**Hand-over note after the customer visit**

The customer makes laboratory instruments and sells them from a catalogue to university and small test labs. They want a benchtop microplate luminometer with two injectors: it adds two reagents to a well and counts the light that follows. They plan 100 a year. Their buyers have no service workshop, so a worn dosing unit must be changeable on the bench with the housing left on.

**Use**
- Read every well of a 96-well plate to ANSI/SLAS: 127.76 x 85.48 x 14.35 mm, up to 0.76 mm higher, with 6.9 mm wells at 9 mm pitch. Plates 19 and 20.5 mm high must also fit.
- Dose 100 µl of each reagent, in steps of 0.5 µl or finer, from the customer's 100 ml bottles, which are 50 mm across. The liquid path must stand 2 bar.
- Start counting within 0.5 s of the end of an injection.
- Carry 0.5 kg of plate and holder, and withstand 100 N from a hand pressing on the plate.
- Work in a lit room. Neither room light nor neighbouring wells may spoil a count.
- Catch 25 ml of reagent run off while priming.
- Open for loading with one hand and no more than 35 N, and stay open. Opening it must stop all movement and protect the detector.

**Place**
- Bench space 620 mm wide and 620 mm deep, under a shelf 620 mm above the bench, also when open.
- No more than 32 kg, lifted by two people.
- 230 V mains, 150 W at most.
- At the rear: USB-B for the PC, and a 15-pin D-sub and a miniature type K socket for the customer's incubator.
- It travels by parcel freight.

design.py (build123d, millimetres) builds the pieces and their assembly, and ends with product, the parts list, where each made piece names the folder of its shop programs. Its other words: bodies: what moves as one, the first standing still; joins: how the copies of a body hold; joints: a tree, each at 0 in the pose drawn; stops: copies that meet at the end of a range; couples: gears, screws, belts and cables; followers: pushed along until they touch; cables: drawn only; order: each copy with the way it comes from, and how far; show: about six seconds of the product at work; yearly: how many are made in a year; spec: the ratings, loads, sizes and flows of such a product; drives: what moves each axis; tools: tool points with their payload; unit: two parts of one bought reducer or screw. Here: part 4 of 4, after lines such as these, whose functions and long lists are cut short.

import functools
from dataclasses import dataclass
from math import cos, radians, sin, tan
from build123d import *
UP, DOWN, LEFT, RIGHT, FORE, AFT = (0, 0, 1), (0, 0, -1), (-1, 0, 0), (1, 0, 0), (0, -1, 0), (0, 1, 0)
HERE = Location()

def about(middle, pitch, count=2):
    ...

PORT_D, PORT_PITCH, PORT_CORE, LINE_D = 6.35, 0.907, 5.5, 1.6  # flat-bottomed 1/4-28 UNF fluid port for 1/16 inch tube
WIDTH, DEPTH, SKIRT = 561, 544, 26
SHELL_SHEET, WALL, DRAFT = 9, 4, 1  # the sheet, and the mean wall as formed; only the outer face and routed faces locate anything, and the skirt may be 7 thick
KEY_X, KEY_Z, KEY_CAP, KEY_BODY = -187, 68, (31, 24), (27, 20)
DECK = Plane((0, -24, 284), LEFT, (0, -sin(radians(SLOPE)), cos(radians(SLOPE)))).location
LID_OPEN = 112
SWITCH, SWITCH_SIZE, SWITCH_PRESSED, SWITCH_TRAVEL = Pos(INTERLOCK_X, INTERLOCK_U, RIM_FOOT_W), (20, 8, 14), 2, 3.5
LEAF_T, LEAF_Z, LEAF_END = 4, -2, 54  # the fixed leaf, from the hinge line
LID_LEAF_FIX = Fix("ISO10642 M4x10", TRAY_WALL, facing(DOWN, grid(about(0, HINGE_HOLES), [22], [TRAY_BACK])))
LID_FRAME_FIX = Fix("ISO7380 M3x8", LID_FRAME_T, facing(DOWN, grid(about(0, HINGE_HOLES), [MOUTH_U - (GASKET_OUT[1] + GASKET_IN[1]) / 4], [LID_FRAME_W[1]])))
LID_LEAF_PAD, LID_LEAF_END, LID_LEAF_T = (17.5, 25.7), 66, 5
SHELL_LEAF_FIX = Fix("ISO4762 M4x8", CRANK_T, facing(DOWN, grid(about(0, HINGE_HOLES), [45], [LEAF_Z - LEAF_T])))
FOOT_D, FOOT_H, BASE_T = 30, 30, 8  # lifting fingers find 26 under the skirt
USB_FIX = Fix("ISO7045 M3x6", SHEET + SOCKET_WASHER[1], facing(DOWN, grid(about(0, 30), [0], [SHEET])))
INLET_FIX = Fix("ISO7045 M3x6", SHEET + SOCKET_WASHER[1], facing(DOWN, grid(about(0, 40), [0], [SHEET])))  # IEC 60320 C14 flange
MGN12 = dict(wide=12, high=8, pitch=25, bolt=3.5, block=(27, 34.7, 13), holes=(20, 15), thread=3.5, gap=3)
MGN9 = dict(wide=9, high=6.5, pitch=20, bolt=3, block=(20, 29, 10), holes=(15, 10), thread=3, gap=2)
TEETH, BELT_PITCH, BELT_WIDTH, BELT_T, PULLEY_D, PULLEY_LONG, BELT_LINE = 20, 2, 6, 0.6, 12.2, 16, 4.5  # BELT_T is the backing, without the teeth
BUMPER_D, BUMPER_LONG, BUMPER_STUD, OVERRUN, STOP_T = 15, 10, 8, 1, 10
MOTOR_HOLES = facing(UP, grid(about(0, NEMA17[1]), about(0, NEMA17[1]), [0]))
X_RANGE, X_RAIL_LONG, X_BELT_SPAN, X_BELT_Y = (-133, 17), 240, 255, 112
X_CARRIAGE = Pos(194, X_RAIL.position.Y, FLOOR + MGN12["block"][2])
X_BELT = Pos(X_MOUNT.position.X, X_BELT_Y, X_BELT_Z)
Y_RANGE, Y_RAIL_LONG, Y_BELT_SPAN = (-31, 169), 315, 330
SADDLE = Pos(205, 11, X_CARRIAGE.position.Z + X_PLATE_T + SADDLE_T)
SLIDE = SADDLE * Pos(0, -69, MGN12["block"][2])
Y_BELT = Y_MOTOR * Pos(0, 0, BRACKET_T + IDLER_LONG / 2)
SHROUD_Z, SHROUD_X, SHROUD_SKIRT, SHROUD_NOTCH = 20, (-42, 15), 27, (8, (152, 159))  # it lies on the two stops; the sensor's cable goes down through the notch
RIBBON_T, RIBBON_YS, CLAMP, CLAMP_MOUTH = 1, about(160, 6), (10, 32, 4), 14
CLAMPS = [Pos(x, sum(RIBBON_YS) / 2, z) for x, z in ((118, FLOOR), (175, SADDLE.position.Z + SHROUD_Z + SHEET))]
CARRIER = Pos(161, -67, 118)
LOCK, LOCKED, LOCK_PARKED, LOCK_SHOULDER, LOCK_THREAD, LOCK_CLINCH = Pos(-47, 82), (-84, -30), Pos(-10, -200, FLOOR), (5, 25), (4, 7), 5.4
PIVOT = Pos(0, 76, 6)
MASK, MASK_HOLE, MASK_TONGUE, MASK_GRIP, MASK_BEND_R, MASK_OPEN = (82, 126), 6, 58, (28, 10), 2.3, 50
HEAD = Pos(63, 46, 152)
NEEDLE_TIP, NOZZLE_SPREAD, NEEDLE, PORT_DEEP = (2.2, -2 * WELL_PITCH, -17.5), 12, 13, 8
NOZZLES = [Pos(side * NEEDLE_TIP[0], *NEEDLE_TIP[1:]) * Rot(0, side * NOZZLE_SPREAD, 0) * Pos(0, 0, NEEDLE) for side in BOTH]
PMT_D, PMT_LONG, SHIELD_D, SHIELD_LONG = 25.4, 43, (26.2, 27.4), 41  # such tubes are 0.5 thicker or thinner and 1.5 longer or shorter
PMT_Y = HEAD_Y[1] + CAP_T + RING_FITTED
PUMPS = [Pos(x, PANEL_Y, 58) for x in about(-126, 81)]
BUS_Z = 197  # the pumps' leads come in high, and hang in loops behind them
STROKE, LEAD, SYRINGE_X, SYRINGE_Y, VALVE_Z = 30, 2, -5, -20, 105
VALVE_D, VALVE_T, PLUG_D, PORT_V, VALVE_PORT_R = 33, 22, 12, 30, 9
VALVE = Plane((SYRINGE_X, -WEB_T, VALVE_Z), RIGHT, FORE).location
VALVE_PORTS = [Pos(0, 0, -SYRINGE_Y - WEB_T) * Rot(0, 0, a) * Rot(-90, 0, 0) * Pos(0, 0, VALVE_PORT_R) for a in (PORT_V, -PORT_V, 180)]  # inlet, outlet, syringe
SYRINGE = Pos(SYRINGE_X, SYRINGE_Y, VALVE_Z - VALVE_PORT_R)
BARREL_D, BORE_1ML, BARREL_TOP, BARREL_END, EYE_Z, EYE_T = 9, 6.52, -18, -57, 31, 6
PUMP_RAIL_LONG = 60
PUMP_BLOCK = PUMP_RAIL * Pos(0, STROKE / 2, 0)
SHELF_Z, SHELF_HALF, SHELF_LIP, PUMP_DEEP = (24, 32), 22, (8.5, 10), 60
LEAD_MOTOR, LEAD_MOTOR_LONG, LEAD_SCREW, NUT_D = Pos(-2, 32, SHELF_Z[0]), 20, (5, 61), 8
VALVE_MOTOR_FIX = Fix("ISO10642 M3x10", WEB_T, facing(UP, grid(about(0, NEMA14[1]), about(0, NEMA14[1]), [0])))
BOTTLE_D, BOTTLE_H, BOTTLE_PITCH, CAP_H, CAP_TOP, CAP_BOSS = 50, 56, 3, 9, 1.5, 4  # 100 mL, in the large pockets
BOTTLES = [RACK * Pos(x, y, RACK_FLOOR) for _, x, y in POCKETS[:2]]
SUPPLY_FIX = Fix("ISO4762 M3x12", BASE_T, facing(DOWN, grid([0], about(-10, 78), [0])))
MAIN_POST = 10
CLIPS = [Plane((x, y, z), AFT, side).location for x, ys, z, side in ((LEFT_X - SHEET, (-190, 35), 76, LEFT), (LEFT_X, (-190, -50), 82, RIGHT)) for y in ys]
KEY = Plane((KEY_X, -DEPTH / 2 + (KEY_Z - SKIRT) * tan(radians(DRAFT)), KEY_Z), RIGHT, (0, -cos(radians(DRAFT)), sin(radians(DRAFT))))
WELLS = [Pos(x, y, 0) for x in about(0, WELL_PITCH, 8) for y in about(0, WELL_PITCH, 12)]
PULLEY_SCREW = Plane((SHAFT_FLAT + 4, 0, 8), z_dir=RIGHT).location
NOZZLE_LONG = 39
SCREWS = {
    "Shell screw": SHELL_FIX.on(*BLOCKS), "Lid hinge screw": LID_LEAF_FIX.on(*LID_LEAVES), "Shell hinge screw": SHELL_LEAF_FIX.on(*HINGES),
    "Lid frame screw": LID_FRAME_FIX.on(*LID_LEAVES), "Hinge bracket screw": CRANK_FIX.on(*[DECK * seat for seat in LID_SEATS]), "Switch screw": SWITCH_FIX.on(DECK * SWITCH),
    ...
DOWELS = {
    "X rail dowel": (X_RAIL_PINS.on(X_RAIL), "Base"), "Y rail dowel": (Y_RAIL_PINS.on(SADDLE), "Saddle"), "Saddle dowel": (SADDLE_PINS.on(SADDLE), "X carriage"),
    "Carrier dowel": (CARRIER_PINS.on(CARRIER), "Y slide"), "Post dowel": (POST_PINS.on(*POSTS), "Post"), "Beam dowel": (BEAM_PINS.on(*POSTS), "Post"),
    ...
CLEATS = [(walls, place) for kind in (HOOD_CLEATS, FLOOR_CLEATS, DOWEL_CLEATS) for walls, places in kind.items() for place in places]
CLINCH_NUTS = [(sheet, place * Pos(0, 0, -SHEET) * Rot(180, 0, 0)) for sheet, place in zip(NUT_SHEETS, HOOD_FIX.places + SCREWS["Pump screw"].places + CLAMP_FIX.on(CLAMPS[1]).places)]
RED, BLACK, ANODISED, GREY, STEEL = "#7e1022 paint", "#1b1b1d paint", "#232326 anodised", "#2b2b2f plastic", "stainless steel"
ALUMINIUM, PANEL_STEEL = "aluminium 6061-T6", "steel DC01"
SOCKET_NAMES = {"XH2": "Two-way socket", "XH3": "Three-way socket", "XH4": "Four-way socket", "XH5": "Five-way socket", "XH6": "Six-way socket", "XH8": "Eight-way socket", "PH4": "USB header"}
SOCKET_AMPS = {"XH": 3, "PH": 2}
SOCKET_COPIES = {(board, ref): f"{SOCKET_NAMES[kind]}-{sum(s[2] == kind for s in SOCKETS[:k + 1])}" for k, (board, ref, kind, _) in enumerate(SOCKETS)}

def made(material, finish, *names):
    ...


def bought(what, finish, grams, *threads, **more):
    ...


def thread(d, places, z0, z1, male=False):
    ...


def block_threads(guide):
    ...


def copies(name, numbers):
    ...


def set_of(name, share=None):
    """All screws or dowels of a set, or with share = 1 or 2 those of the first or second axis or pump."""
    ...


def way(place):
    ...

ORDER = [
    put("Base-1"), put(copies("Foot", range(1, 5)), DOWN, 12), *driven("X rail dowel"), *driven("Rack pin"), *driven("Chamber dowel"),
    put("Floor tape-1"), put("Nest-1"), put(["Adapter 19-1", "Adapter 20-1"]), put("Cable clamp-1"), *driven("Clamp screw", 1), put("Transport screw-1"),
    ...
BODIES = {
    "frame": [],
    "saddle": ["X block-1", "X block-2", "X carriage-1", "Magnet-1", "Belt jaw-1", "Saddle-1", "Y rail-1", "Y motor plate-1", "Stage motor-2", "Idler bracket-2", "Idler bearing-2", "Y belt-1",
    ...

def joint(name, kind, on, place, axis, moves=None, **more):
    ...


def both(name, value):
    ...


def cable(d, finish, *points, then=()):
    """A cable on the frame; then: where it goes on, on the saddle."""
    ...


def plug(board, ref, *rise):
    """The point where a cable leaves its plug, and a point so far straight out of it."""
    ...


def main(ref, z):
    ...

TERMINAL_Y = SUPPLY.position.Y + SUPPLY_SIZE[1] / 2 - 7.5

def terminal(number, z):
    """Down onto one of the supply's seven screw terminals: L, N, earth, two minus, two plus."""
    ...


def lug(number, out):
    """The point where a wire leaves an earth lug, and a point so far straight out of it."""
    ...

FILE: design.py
def pump_cables(k):
    board, pump = f"Pump board-{k + 1}", PUMPS[k].position
    local = lambda *points: [pump + point for point in points]
    bottle = BOTTLES[k].position
    over = bottle.Z + BOTTLE_H + CAP_TOP + CAP_BOSS + 7 + 3 * k
    inlet, outlet = ([(PUMPS[k] * VALVE * port * Pos(0, 0, z)).position for z in (18, rise)] for port, rise in zip(VALVE_PORTS, (40, 54 - 8 * k)))
    nozzle = [(HEAD * NOZZLES[1 - k] * Pos(0, 0, z)).position for z in (NOZZLE_LONG + 32 - 8 * k, NOZZLE_LONG)]
    socket, bend = plug(board, "J1", 9.8)
    return [
        # From its grommet the bus lead is 210 long: with the pump drawn 135 forward, where its plug is in the open, it needs 190
        cable(3, "grey rubber", *main(("J7", "J8")[k], 82), (pump.X, 82, 152), (pump.X, 82, BUS_Z), (pump.X, bend.Y, BUS_Z), (pump.X + 22, bend.Y, 43), (pump.X, bend.Y, 43), bend, socket),
        # The pump's own leads stay inside the outline of its window: the motors' leave their rear faces, the sensor's its lower end
        cable(2.4, "black rubber", *plug(board, "J2", 9), *local((-17, 80.4, 7), (-17, 53, 7))),
        cable(3, "black rubber", *plug(board, "J3", 10), *local((-25.5, 81.4, 84), (-25.5, 52, 91), (-18, 34, 92))),
        cable(2, "grey rubber", *plug(board, "J4", 7), *local((-25, 78.4, 64), (-25, 24, 52), (-16, 5, 50), (-16, 5, 59))),
        # The two PTFE fluid lines, of 0.8 bore, stand among the cables
        cable(LINE_D, "clear", bottle + (0, 0, 3), (bottle.X, bottle.Y, over), (-228 + 4 * k, bottle.Y - 10 - 4 * k, over), (-228 + 4 * k, -80, over), (-228 + 4 * k, -62, 194 + 4 * k), *inlet[::-1]),
        cable(LINE_D, "clear", *outlet, (-20, -38, outlet[1].Z), *nozzle),
    ]


def ribbon(lane, cores, lead, tail):
    """The cores of a high-flex flat cable from the main board, through the two clamps and the loop between them, to its end on the saddle."""
    (low_x, _, low), (_, _, high) = (clamp.position + (0, 0, RIBBON_T / 2) for clamp in CLAMPS)
    (x, back, _), y, turn = lead[-1], RIBBON_YS[lane], low_x + 26 - 8 * lane
    fixed, moving = [*lead, (x, back, low), (turn, back, low), (turn, y, low), (low_x - CLAMP[0], y, low)], [(SADDLE.position.X + SHROUD_X[0], y, high), *tail]
    last = Vector(tail[-1]) - Vector(tail[-2])
    asides = [Vector(side, side) for side in about(0, RIBBON_T, cores)]
    return [cable(RIBBON_T, "grey rubber", *[aside + point for point in fixed],
                  then=[*[aside + point for point in moving[:-1]], aside - aside.project_to_line(last) + tail[-1]]) for aside in asides]


# Supply rails
#   Mains, 85 to 264 V AC: inlet with fuse (T2A) and filter -> supply. Earth: inlet -> the rear panel's stud; from there one wire to the base's screw, and one to the supply.
#   24 V 6.5 A: supply -> main board J1, behind a 3 A fuse. Switched by the latching key, it feeds the stage drivers (1.5 A a phase at the peak, 0.5 A from the rail) and both pumps (0.8 A each).
#   12 V 0.5 A: converter on the main board -> lid interlock transistor -> detector board -> tube base (1 kV).
#   5 V 0.5 A: converter on the main board -> controller and sensors; the pump and detector boards have their own regulators.
# Motors, sensors and switches
#   Stage motors X, Y: main board drivers A1, A2 (1.5 A) -> J2, J3.  Home sensors X, Y: J4, J5 -> controller. Those of Y go by flat cables of 0.14 mm2 a core.
#   Pumps: 24 V, RS-485 and the lid's line from J7, J8 -> pump board J1. On it: plunger motor, driver A1 -> J2; valve motor, driver A2, and its encoder -> J3; home sensor J4.
#   Detector: J6 -> detector board J1 (12 V, high-voltage setting, pulses, trip); its J2 -> tube base. The controller reads the trip, marks the well as over range, and clears it by the same line.
#   Lid's switch J11: open, it cuts the detector's 12 V, puts the pumps' drivers to sleep and bars the stage's step pulses, past the controllers; the stage's motors go on holding with 55 N.
#   Key and its lamp: J12.
#   USB socket: J9, the only PH header.  D-sub for the incubator: J10.  The base's thermocouple goes straight to its socket, for the incubator to read.
CABLES = [
    cable(2.4, "brown rubber", (-125, 234, 90), (-125, TERMINAL_Y, 90), *terminal(1, 90)),
    cable(2.4, "blue rubber", (-111, 234, 85), (-111, TERMINAL_Y, 85), *terminal(2, 85)),
    cable(2.4, "green rubber", (-118, 234, 76), (-118, 225, 76), (-124, 225, 56), *lug(2, 16)[::-1]),
    cable(2.4, "green rubber", *lug(3, 42), *lug(1, 12)[::-1]),
    cable(2.4, "green rubber", *lug(4, 12), lug(4, 12)[1] + (0, 0, 26), *terminal(3, 74)),
    *[cable(2, colour, *terminal(number, z)[::-1], (-144, 190 + side, z), plug("Main board-1", "J1")[0] + (0, side, 0)) for colour, number, z, side in (("black rubber", 5, 78, 1.25), ("red rubber", 7, 73, -1.25))],
    cable(3.2, "black rubber", *main("J2", 82), (-64, 156, 82), (-10, 156, 82), (-10, 133, 82)),
    cable(2.2, "grey rubber", *main("J4", 74), (-60, 160.5, 78), (-25, 160.5, 78), (-25, 150, 39.3), (13.5, 150, 39.3), (13.5, 78, 39.3), (31, 78, 39.3), (31, 64, 39.3)),
    *ribbon(1, 4, [*main("J3", 80), (-60, 196, 80), (-30, 196, 80)], [(195, 163, 87), (195, 175, 87), (195, 180, 94), (195, 203, 94), (230, 203, 94), (230, 203, 84), (224, 203, 84)]),
    *ribbon(0, 3, [*main("J5", 71), (-74, 200, 71), (-56, 201, 78), (-36, 201, 78)], [(200, 157, 87), (210, 167, 87), (216.5, 167, 87), (216.5, 167, 69), (230, 167, 69), (230, 123, 69)]),
    cable(4, "grey rubber", *main("J6", 92), (-80, 160, 162), (-80, 160, 204), (20, 160, 204), *plug("Detector board-1", "J1", 49.6)[::-1]),
    cable(2, "black rubber", HEAD.position + (0, PMT_Y + PMT_LONG + 13, 5), HEAD.position + (0, 83, 5), HEAD.position + (0, 91, 12), *plug("Detector board-1", "J2", 9.6)[::-1]),
    cable(3.5, "black rubber", (-68, 240.5, 92), (-68, 228, 92), *main("J9", 92)[::-1]),
    cable(3, "grey rubber", (-68, 252, 71), (-68, 232, 71), (-99, 222, 76), *main("J10", 76)[::-1]),
    # The key's lead has a loop that lets its plug be drawn out through the hole
    cable(2.4, "black rubber", KEY.origin - KEY.z_dir * (WALL + 10), (KEY_X, -246, KEY_Z), (-155, -246, KEY_Z), (-155, -246, 90), (-242.25, -246, 90), (-242.25, -215, 76),
          (-242.25, 112, 76), *main("J12", 76)[::-1]),
    cable(2.4, "black rubber", *[(DECK * SWITCH * Pos(x, 0, z)).position for x, z in ((SWITCH_SIZE[0] / 2, 3), (19, 3), (19, -16), (41.25, -16))],
          (-231.25, -210.7, 82), (-231.25, 20, 82), (-215, 45, 82), (-215, 92, 82), *main("J11", 82)[::-1]),
    cable(2, "yellow rubber", (217, 250, 77), (217, 240, 77), (217, 240, 40.3), (182, 240, 40.3)),
    *pump_cables(0), *pump_cables(1),
]


VALVE_TURN = 180 - PORT_V
BELT_DEGREES = 360 / (TEETH * BELT_PITCH)  # degrees of the motor for each mm of the stage
DOSE = STROKE / 10
FIRST_WELL, LAST_WELL = (HEAD.position - CARRIER.position - WELLS[k].position for k in (11, -12))
X_GUIDE, Y_GUIDE, PUMP_GUIDE = (f"{size} miniature linear guide, rail {long} with {blocks}" for size, long, blocks in (
    ("MGN12", X_RAIL_LONG, "two C blocks"), ("MGN12", Y_RAIL_LONG, "two C blocks"), ("MGN9", PUMP_RAIL_LONG, "one C block")))
STAGE_MOTOR, VALVE_DRIVE = "NEMA 17 stepper motor 42 x 38, 1.8 deg, 0.4 N m, 1.2 A, 24 V", "NEMA 14 stepper motor 35 x 34 with absolute encoder, 0.18 N m, 0.6 A, 24 V"
PLUNGER_DRIVE = "NEMA 17 stepper motor 42 x 20 with Tr5 x 2 lead screw and nut, 0.13 N m, 0.7 A, 24 V"
MASK_DAMPER = "viscous barrel damper 8 x 10 with flatted steel shaft 4, 0.02 N m at 20 rpm"
HINGE, IDLER = "friction torque hinge 71 wide with open stop, 1.5 N m, painted", "GT2 idler, 20 teeth, on two ball bearings, bore 3, 8.5 long"
BRIGHT_SCREWS = ("Socket screw", "D-sub screw", "Valve screw", "Plunger screw", "Lug screw", "Injector block screw", "Cap screw")
BOTTLE = "wide-mouth bottle 100 mL with ported, vented screw cap"
LID_SWITCH = "miniature door switch with sprung plunger and socket, normally open, closes after 1 of 3.5 travel, 1 N, 24 V 0.1 A"
VALVE_UNIT, SYRINGE_UNIT = "three-port rotary valve, PCTFE body and PTFE plug, 16 mm pilot, 1/4-28 ports, for 6 bar", "glass syringe 1 mL, 30 mm stroke, PTFE tip, 1/4-28, for 6 bar"

product = {
    "name": "Benchtop microplate luminometer with two injectors",
    "yearly": 100,
    "pieces": {
        **made("ABS", RED, "Shell", "Rim", "Lid skin", "Lid tray"),
        **made("ABS", GREY, "Liner", "Shell block"),
        **made("foam", "#232326 rubber", "Gasket", "Seal", "Tube ring", "Nest"),
        **made(PANEL_STEEL, BLACK, "Front band", "Rear band", "Cleat", "Pump panel", "Hood", "Central cover", "Shroud", "Bay lid"),
        **made("aluminium 5052-H32", ANODISED, "Mask"),
        **made(PANEL_STEEL, "#a3141f paint", "Rear panel"),
        **made("mild steel S235", "blackened steel", "Idler bracket", "Y motor plate", "Hinge bracket"),
        **made(ALUMINIUM, "aluminium", "Lid frame"),
        **made("stainless steel 304", STEEL, "Tab", "Shim"),
        **made(ALUMINIUM, ANODISED, "Base", "X carriage", "X motor mount", "X stop", "Belt jaw", "Saddle", "Y stop", "Y slide", "Carrier", "Mask yoke", "Mask bar", "Post", "Beam",
               "Housing", "Tube cap", "Injector block", "Aperture", "Pump shelf", "Pump ram", "Plunger arm"),
        **made(ALUMINIUM, "#47474a paint", "Pump frame"),
        **made("acetal (POM)", "#222226 plastic", "Adapter 14", "Adapter 19", "Adapter 20", "Rack"),
        **made("PP", "#2c2c31 plastic", "Drip tray"),
        **made("FR4", "green", "Main board", "Pump board", "Detector board"),
        **{name: {"bought": fix.standard, "finish": STEEL if name in BRIGHT_SCREWS else "blackened steel"} for name, fix in SCREWS.items()},
        **{name: {"bought": pins.standard, **({"finish": STEEL} if name == "Valve dowel" else {})} for name, (pins, _) in DOWELS.items()},
        **{name: bought(f"JST {kind[:2]} header with keyed plug, {kind[2:]} ways, {SOCKET_AMPS[kind[:2]]} A", "white plastic", 1, material="PA6") for kind, name in SOCKET_NAMES.items()},
        "Mask pin": {"bought": "ISO2338 3x12"}, "Insert": {"bought": "INSERT M4x8"}, "Clinch nut": {"bought": "CLINCH M3"}, "D-sub nut": {"bought": "ISO4032 M3"},
        "Pulley screw": {"bought": "ISO4026 M3x4"}, "Magnet": {"bought": "MAGNET 4x2"}, "Socket washer": {"bought": "ISO7089 M3", "finish": STEEL},
        "Earth stud": {"bought": "STUD M4x16"}, "Earth nut": {"bought": "ISO4032 M4", "finish": "zinc steel"}, "Transport nut": {"bought": "CLINCH M4"},
        "Transport screw": bought("knurled shoulder screw M4, shoulder 5 x 25", STEEL, 10, thread(LOCK_THREAD[0], [HERE], 0, -LOCK_THREAD[1], True)),
        "Mask damper": bought(MASK_DAMPER, "blackened steel", 1.5), "Damper rotor": bought(MASK_DAMPER, STEEL, 2),
        "Shell washer": bought("heavy washer DIN 7349, 4.3 x 12 x 1.6", "zinc steel", 1.2),
        **{f"{name} tape": bought("self-adhesive black EPDM sponge tape 5 x 5, 2 m", "#232326 rubber", 7, material="foam") for name in ("Floor", "Hood")},
        "Foot": bought("rubber foot 30 x 30 with M6 stud", "black rubber", 32, thread(6, [HERE], 0, BASE_T - 0.5, True), material="rubber"),
        "Bumper": bought("rubber buffer 15 x 10, 70 Shore A, with M4 stud", "black rubber", 4, thread(4, [HERE], 0, -BUMPER_STUD, True), material="rubber"),
        "Grommet": bought("rubber membrane grommet, hole 22, for cables to 17", "black rubber", 1, material="rubber"),
        "Key": bought("snap-in latching push switch with lit white cap 31 x 24, for walls of 3 to 5, 24 V 0.1 A", "#ececf0 plastic", 10, material="PC"),
        "Lid switch": bought(LID_SWITCH, "black plastic", 3, material="PA6"), "Switch plunger": bought(LID_SWITCH, "black plastic", 0.2, material="acetal (POM)"),
        "Striker": bought("self-adhesive wear pad 22 x 12 x 1.5", "#38383c plastic", 0.5, material="PA6"),
        "Catch magnet": bought("neodymium block magnet 50 x 10 x 10, N42, nickel plated", "chrome", 38),
        "Fixed leaf": bought(HINGE, RED, 95, thread(4, SHELL_LEAF_FIX.places, 0, -LEAF_T)),
        "Lid leaf": bought(HINGE, RED, 75, thread(4, LID_LEAF_FIX.places, 0, -7.6), thread(LID_FRAME_FIX.d, LID_FRAME_FIX.places, 0, -LID_LEAF_T)),
        "Thermocouple socket": bought("snap-in miniature type K thermocouple socket", "#e8cf3a plastic", 5, material="PA6"),
        "Thermocouple": bought("type K thermocouple on an M4 ring lug", STEEL, 1.5),
        "Port plug": bought("snap-in blanking plug 12.7 for the incubator's ports", "black plastic", 1, material="PA6"),
        "USB socket": bought("USB-B panel socket with lead", "#b9babd plastic", 15, thread(3, USB_FIX.places, 0, -7)),
        "D-sub socket": bought("D-sub socket DA-15", STEEL, 10), "Dust cap": bought("push-on dust cap for a DA-15 socket", "#8e9094 plastic", 0.5, material="LDPE"),
        "Mains inlet": bought("IEC C14 mains inlet with fuse drawer, fuse T2A and filter, 250 V", "black plastic", 45, thread(3, INLET_FIX.places, 0, -5), material="PA6 V0"),
        "X rail": bought(X_GUIDE, STEEL, 156), "X block": bought(X_GUIDE, STEEL, 34, block_threads(MGN12)),
        "Y rail": bought(Y_GUIDE, STEEL, 205), "Y block": bought(Y_GUIDE, STEEL, 34, block_threads(MGN12)),
        "Pump rail": bought(PUMP_GUIDE, STEEL, 23), "Pump block": bought(PUMP_GUIDE, STEEL, 16, block_threads(MGN9)),
        "Stage motor": bought(STAGE_MOTOR, "#2a2a2c paint", 220, thread(3, MOTOR_HOLES, 0, -4.8)), "Stage rotor": bought(STAGE_MOTOR, STEEL, 60),
        "Plunger motor": bought(PLUNGER_DRIVE, "#2a2a2c paint", 115, thread(3, MOTOR_HOLES, 0, -4.8)), "Lead screw": bought(PLUNGER_DRIVE, STEEL, 35), "Lead nut": bought(PLUNGER_DRIVE, "brass", 7),
        "Valve motor": bought(VALVE_DRIVE, "#8d8f93 paint", 150, thread(3, VALVE_MOTOR_FIX.places, 0, -4.8)), "Valve rotor": bought(VALVE_DRIVE, STEEL, 35),
        "Pulley": bought("GT2 pulley, 20 teeth, bore 5", "aluminium", 6, thread(3, [PULLEY_SCREW], 2, -3.5)),
        "Idler": bought(IDLER, "aluminium", 3), "Idler bearing": bought(IDLER, STEEL, 2),
        **{f"{axis} belt": bought(f"closed GT2 timing belt {2 * centres + TEETH * BELT_PITCH} x 6", "black rubber", 5, material="rubber CR") for axis, centres in (("X", X_BELT_SPAN), ("Y", Y_BELT_SPAN))},
        "Home sensor": bought("Hall sensor, flange type, sensing at its top, 5 V", "black plastic", 3, material="PA6"),
        "Pump sensor": bought("Hall sensor, flange type, sensing at its side, 5 V", "black plastic", 3, material="PA6"),
        "Board spacer": bought(f"hexagon spacer M3 x {MAIN_POST} with stud", "brass", 2, thread(3, [HERE], MAIN_POST, MAIN_POST - 7), thread(3, [HERE], 0, -6, True)),
        "Pump spacer": bought(f"hexagon spacer M3 x {PUMP_DEEP}, tapped at both ends", "aluminium", 4, thread(3, [HERE], PUMP_DEEP, PUMP_DEEP - 7), thread(3, [HERE], 0, 8)),
        "Ball plunger": bought("ball plunger M4, 0.8 stroke, 5 to 10 N, with a locking patch", STEEL, 0.4, thread(4, [HERE], 6.5, 0.8, True)),
        "Microplate": bought("white 96-well microplate, ANSI/SLAS", "#f1efe6 plastic", 62, material="PS", prop=True),
        "Photomultiplier": bought("end-window photon-counting photomultiplier 25 mm, 300 to 650 nm, 1 kV", "clear", 25, material="glass"),
        "Tube wrap": bought("self-adhesive black insulating tape 0.13 x 41, wound on until the shield slips over it", "black plastic", 1.5, material="PVC"),
        "Magnetic shield": bought("nickel-iron shield sleeve for a 25 mm photomultiplier", STEEL, 17),
        "Tube base": bought("photomultiplier socket with 1 kV Cockcroft-Walton supply and divider, 12 V 0.1 W", "black plastic", 9),
        "Light guide": bought("fused glass fibre light guide rod 5.9, NA 0.6, bent 90 deg", "clear", 2.5, material="glass"),
        "Nozzle": bought("PEEK injector nozzle with 1/16 inch needle, 1/4-28", "#b9b4ac plastic", 4, thread(PORT_D, [HERE], 12.5, 2.2, True)),
        "Valve": bought(VALVE_UNIT, "#dcdfe6 plastic", 33, thread(PORT_D, VALVE_PORTS, 7, 0)), "Valve plug": bought(VALVE_UNIT, "white plastic", 4),
        "Fitting": bought("flangeless fitting 1/4-28 for 1/16 inch tube", "#d2d2cf plastic", 1, thread(PORT_D, [HERE], 9, 0, True)),
        "Syringe": bought(SYRINGE_UNIT, "clear", 8, thread(PORT_D, [HERE], -8, 0, True), material="glass"), "Plunger": bought(SYRINGE_UNIT, "#d8d8d8 plastic", 3),
        "Bottle": bought(BOTTLE, "clear", 11, thread(BOTTLE_D, [HERE], BOTTLE_H - CAP_H, BOTTLE_H, True), material="PP"),
        "Bottle cap": bought(BOTTLE, "#d23a3a plastic", 5, thread(BOTTLE_D, [HERE], BOTTLE_H + CAP_TOP - CAP_H, BOTTLE_H), material="PP"),
        "Supply": bought("enclosed power supply, 85 to 264 V AC to 24 V 6.5 A, 150 W", "aluminium", 480, thread(3, SUPPLY_FIX.places, 0, -5)),
        "Earth lug": bought("M4 ring terminal", "brass", 1), "Toothed washer": bought("toothed lock washer DIN 6797 A 4.3", "zinc steel", 0.1),
        "Cable clip": bought("self-adhesive cable clip", "black plastic", 1, material="PA6"),
        "Cable clamp": bought("screw-down clamp with rubber pad for flat cables to 14 wide", "black plastic", 2, material="PA6"),
    },
    "bodies": BODIES,
    "joins": [
        *[[copy, "Shell-1", "glue"] for copy in ("Rim-1", *copies("Shell block", range(1, 9)))],
        *[[f"Insert-{k}", f"Shell block-{k}" if k < 9 else "Rim-1", "press"] for k in range(1, 13)],  # knurled, and set with heat
        *[[copy, "Rim-1", "glue"] for copy in ("Catch magnet-1", "Catch magnet-2")],
        *[[copy, "Liner-1", "glue"] for copy in ("Lid frame-1", "Gasket-1", "Striker-1", "Catch magnet-3", "Catch magnet-4")],  # the gasket is self-adhesive, and peels off
        ["Lid skin-1", "Lid tray-1", "glue"], ["Liner-1", "Lid tray-1", "glue"], ["Key-1", "Shell-1", "snap"],
        ["Seal-1", "Hood-1", "glue"], ["Hood tape-1", "Hood-1", "glue"], ["Floor tape-1", "Base-1", "glue"], ["Nest-1", "Base-1", "glue"],
        ["Rear band-1", "Front band-1", "weld"], *[[f"Cleat-{k + 1}", f"{walls}-1", "weld"] for k, (walls, _) in enumerate(CLEATS)],  # spot welds, made in a jig before the coat
        *[[f"Cable clip-{k + 1}", "Front band-1", "glue"] for k in range(len(CLIPS))],
        *[[f"Clinch nut-{k + 1}", sheet, "press"] for k, (sheet, _) in enumerate(CLINCH_NUTS)],
        *[[f"Grommet-{k}", "Bay lid-1" if k == 4 else "Rear band-1", "snap"] for k in range(1, 8)],
        *[[copy, "Rear panel-1", "snap"] for copy in ("Thermocouple socket-1", "Port plug-1", "Port plug-2")],
        ["Earth stud-1", "Rear panel-1", "press"], ["Dust cap-1", "D-sub socket-1", "press"],
        *[[copy, f"{piece}-{k if piece in ('Post', 'Pump frame') else 1}", "press"] for name, (_, piece) in DOWELS.items() for k in (1, 2) for copy in set_of(name, k)],
        ["Mask pin-1", "Mask yoke-1", "press"], ["Mask damper-1", "Mask yoke-1", "press"], ["Transport nut-1", "Central cover-1", "press"],
        *[[f"Magnet-{k + 1}", piece, "glue"] for k, piece in enumerate(("X carriage-1", "Y slide-1", "Pump ram-1", "Pump ram-2"))],
        ["Tube wrap-1", "Photomultiplier-1", "glue"], ["Magnetic shield-1", "Tube wrap-1", "glue"], ["Tube base-1", "Photomultiplier-1", "solder"],
        ["Light guide-1", "Aperture-1", "glue"],
        *[[copy, board, "solder"] for (board, _), copy in SOCKET_COPIES.items()],
        *[[copy, under, "rests"] for copy, under in (("Drip tray-1", "Central cover-1"), ("Adapter 14-1", "Carrier-1"), ("Microplate-1", "Adapter 14-1"), ("Rack-1", "Base-1"),
                                                     ("Bottle-1", "Rack-1"), ("Bottle-2", "Rack-1"), ("Adapter 19-1", "Base-1"), ("Adapter 20-1", "Base-1"))],
    ],
    "joints": [
        joint("stage X", "slide", "frame", X_CARRIAGE, RIGHT, "saddle", range=X_RANGE),
        joint("stage Y", "slide", "saddle", SLIDE, AFT, "carrier", range=Y_RANGE),
        joint("X rotor", "hinge", "frame", X_BELT, UP), joint("X idler", "hinge", "frame", X_BELT * Pos(X_BELT_SPAN, 0, 0), UP),
        joint("Y rotor", "hinge", "saddle", Y_BELT, LEFT), joint("Y idler", "hinge", "saddle", Y_BELT * Pos(Y_BELT_SPAN, 0, 0), LEFT),
        *[joint(f"plunger {k + 1}", "slide", "frame", pump * PUMP_BLOCK, UP, range=(-STROKE, 0)) for k, pump in enumerate(PUMPS)],
        *[joint(f"lead screw {k + 1}", "hinge", "frame", pump * LEAD_MOTOR, UP) for k, pump in enumerate(PUMPS)],
        *[joint(f"valve {k + 1}", "hinge", "frame", pump * VALVE, AFT, range=(0, VALVE_TURN)) for k, pump in enumerate(PUMPS)],
        # The hinges' 3 N m hold the lid's 2.4 N m of weight at any angle. Shut, the magnets' 7.1 N m and the weight's 2.1 outdo the gasket's 3.9 and that friction,
        # however much the plastic gives; 28 N at the front edge open it. Against the open stop, 60 N there ask 16 MPa of the bonded lid's plastic, 90 of its frame and 100 of the brackets.
        joint("lid", "hinge", "frame", DECK, RIGHT, range=(0, LID_OPEN), holds_by=["Fixed leaf-1", "Lid leaf-2"]),
        joint("interlock", "slide", "frame", DECK * SWITCH, way(DECK), range=(-SWITCH_TRAVEL, 0)),
        # A hand holds the mask up while the other changes the plate. It can't stay open, so it is never in the way of the lid or the head.
        joint("mask", "hinge", "carrier", CARRIER * PIVOT, LEFT, range=(0, MASK_OPEN), holds_by="hand"),
    ],
    "stops": [
        {"joint": "lid", "at": 0, "between": ["Lid leaf-2", "Fixed leaf-1"]}, {"joint": "lid", "at": LID_OPEN, "between": ["Gasket-1", "Rim-1"]},
        {"joint": "mask", "at": 0, "between": ["Mask-1", "Microplate-1"]}, {"joint": "mask", "at": MASK_OPEN, "between": ["Mask-1", "Carrier-1"]},
    ],
    "followers": [{"joint": "interlock", "between": ["Switch plunger-1", "Striker-1"], "toward": 1}],
    "couples": [
        *[{"follows": f"{axis} rotor", "drive": f"stage {axis}", "ratio": BELT_DEGREES, "between": [f"Pulley-{k}", f"Belt jaw-{k}"], "belt": f"{axis} belt-1"} for k, axis in ((1, "X"), (2, "Y"))],
        *[{"follows": f"{axis} idler", "drive": f"{axis} rotor", "between": [f"Idler-{k}", f"Pulley-{k}"], "belt": f"{axis} belt-1"} for k, axis in ((1, "X"), (2, "Y"))],
        *[{"follows": f"lead screw {k}", "drive": f"plunger {k}", "ratio": -360 / LEAD, "between": [f"Lead screw-{k}", f"Lead nut-{k}"], "unit": True} for k in (1, 2)],
    ],
    # Plunger: 0.13 N m through a lead of 2 mm at 35% would give 143 N at 0.7 A. The driver is set to 0.12 A, which leaves 24 N and spares the glass if a needle blocks, as long as the seal rubs with 4.5 N or more; the seal and 0.5 bar in the line ask 12 N.
    "drives": [
        *[{"joint": f"stage {axis}", "by": [f"Stage motor-{k}", f"Stage rotor-{k}"], "rated": 40, "peak": 55, "speed": 150} for k, axis in ((1, "X"), (2, "Y"))],
        *[{"joint": f"plunger {k}", "by": [f"Plunger motor-{k}", f"Lead screw-{k}"], "rated": 24, "peak": 24, "speed": 27} for k in (1, 2)],
        *[{"joint": f"valve {k}", "by": [f"Valve motor-{k}", f"Valve rotor-{k}"], "rated": 0.12, "peak": 0.18, "speed": 480} for k in (1, 2)],
    ],
    "tools": [{"on": "Carrier-1", "at": CARRIER.position, "payload_kg": 0.5}],
    "cables": CABLES,
    "order": ORDER,
    "show": [
        {"move": {"mask": MASK_OPEN, **both("valve", VALVE_TURN)}, "seconds": 0.5},
        {"move": {"mask": 0, **both("plunger", -STROKE)}, "seconds": 1.2},
        {"move": {"stage X": FIRST_WELL.X, "stage Y": FIRST_WELL.Y + NEEDLE_TIP[1], **both("valve", 0)}, "seconds": 0.6},
        {"move": both("plunger", DOSE - STROKE), "seconds": 0.2},
        {"move": {"stage Y": FIRST_WELL.Y}, "seconds": 0.3},
        {"move": {"stage X": LAST_WELL.X, "stage Y": LAST_WELL.Y + NEEDLE_TIP[1]}, "seconds": 0.7},
        {"move": both("plunger", 2 * DOSE - STROKE), "seconds": 0.2},
        {"move": {"stage Y": LAST_WELL.Y}, "seconds": 0.3},
        {"move": {"stage X": 0, "stage Y": 0, **both("valve", VALVE_TURN)}, "seconds": 1.2},
        {"move": both("plunger", 0), "seconds": 0.9},
        {"move": {"lid": LID_OPEN, **both("valve", 0)}, "seconds": 0.9},
        {"move": {"lid": 0}, "seconds": 0.9},
    ],
    "spec": {"size": [WIDTH, DEPTH, None], "grams": 28700, "volts": 230, "watts": 150, "loads": [{"on": "Carrier-1", "newtons": 100, "way": DOWN}], "flows": [
        {"of": "water", "bar": 2, "bore": 0.8, "in": (pump * SYRINGE * Pos(0, 0, BARREL_TOP + 2)).position, "out": (pump * VALVE * port * Pos(0, 0, 16)).position,
         "open": {f"valve {k + 1}": turn}, "shut": {f"valve {k + 1}": VALVE_TURN - turn}} for k, pump in enumerate(PUMPS) for port, turn in zip(VALVE_PORTS, (VALVE_TURN, 0))]},
}
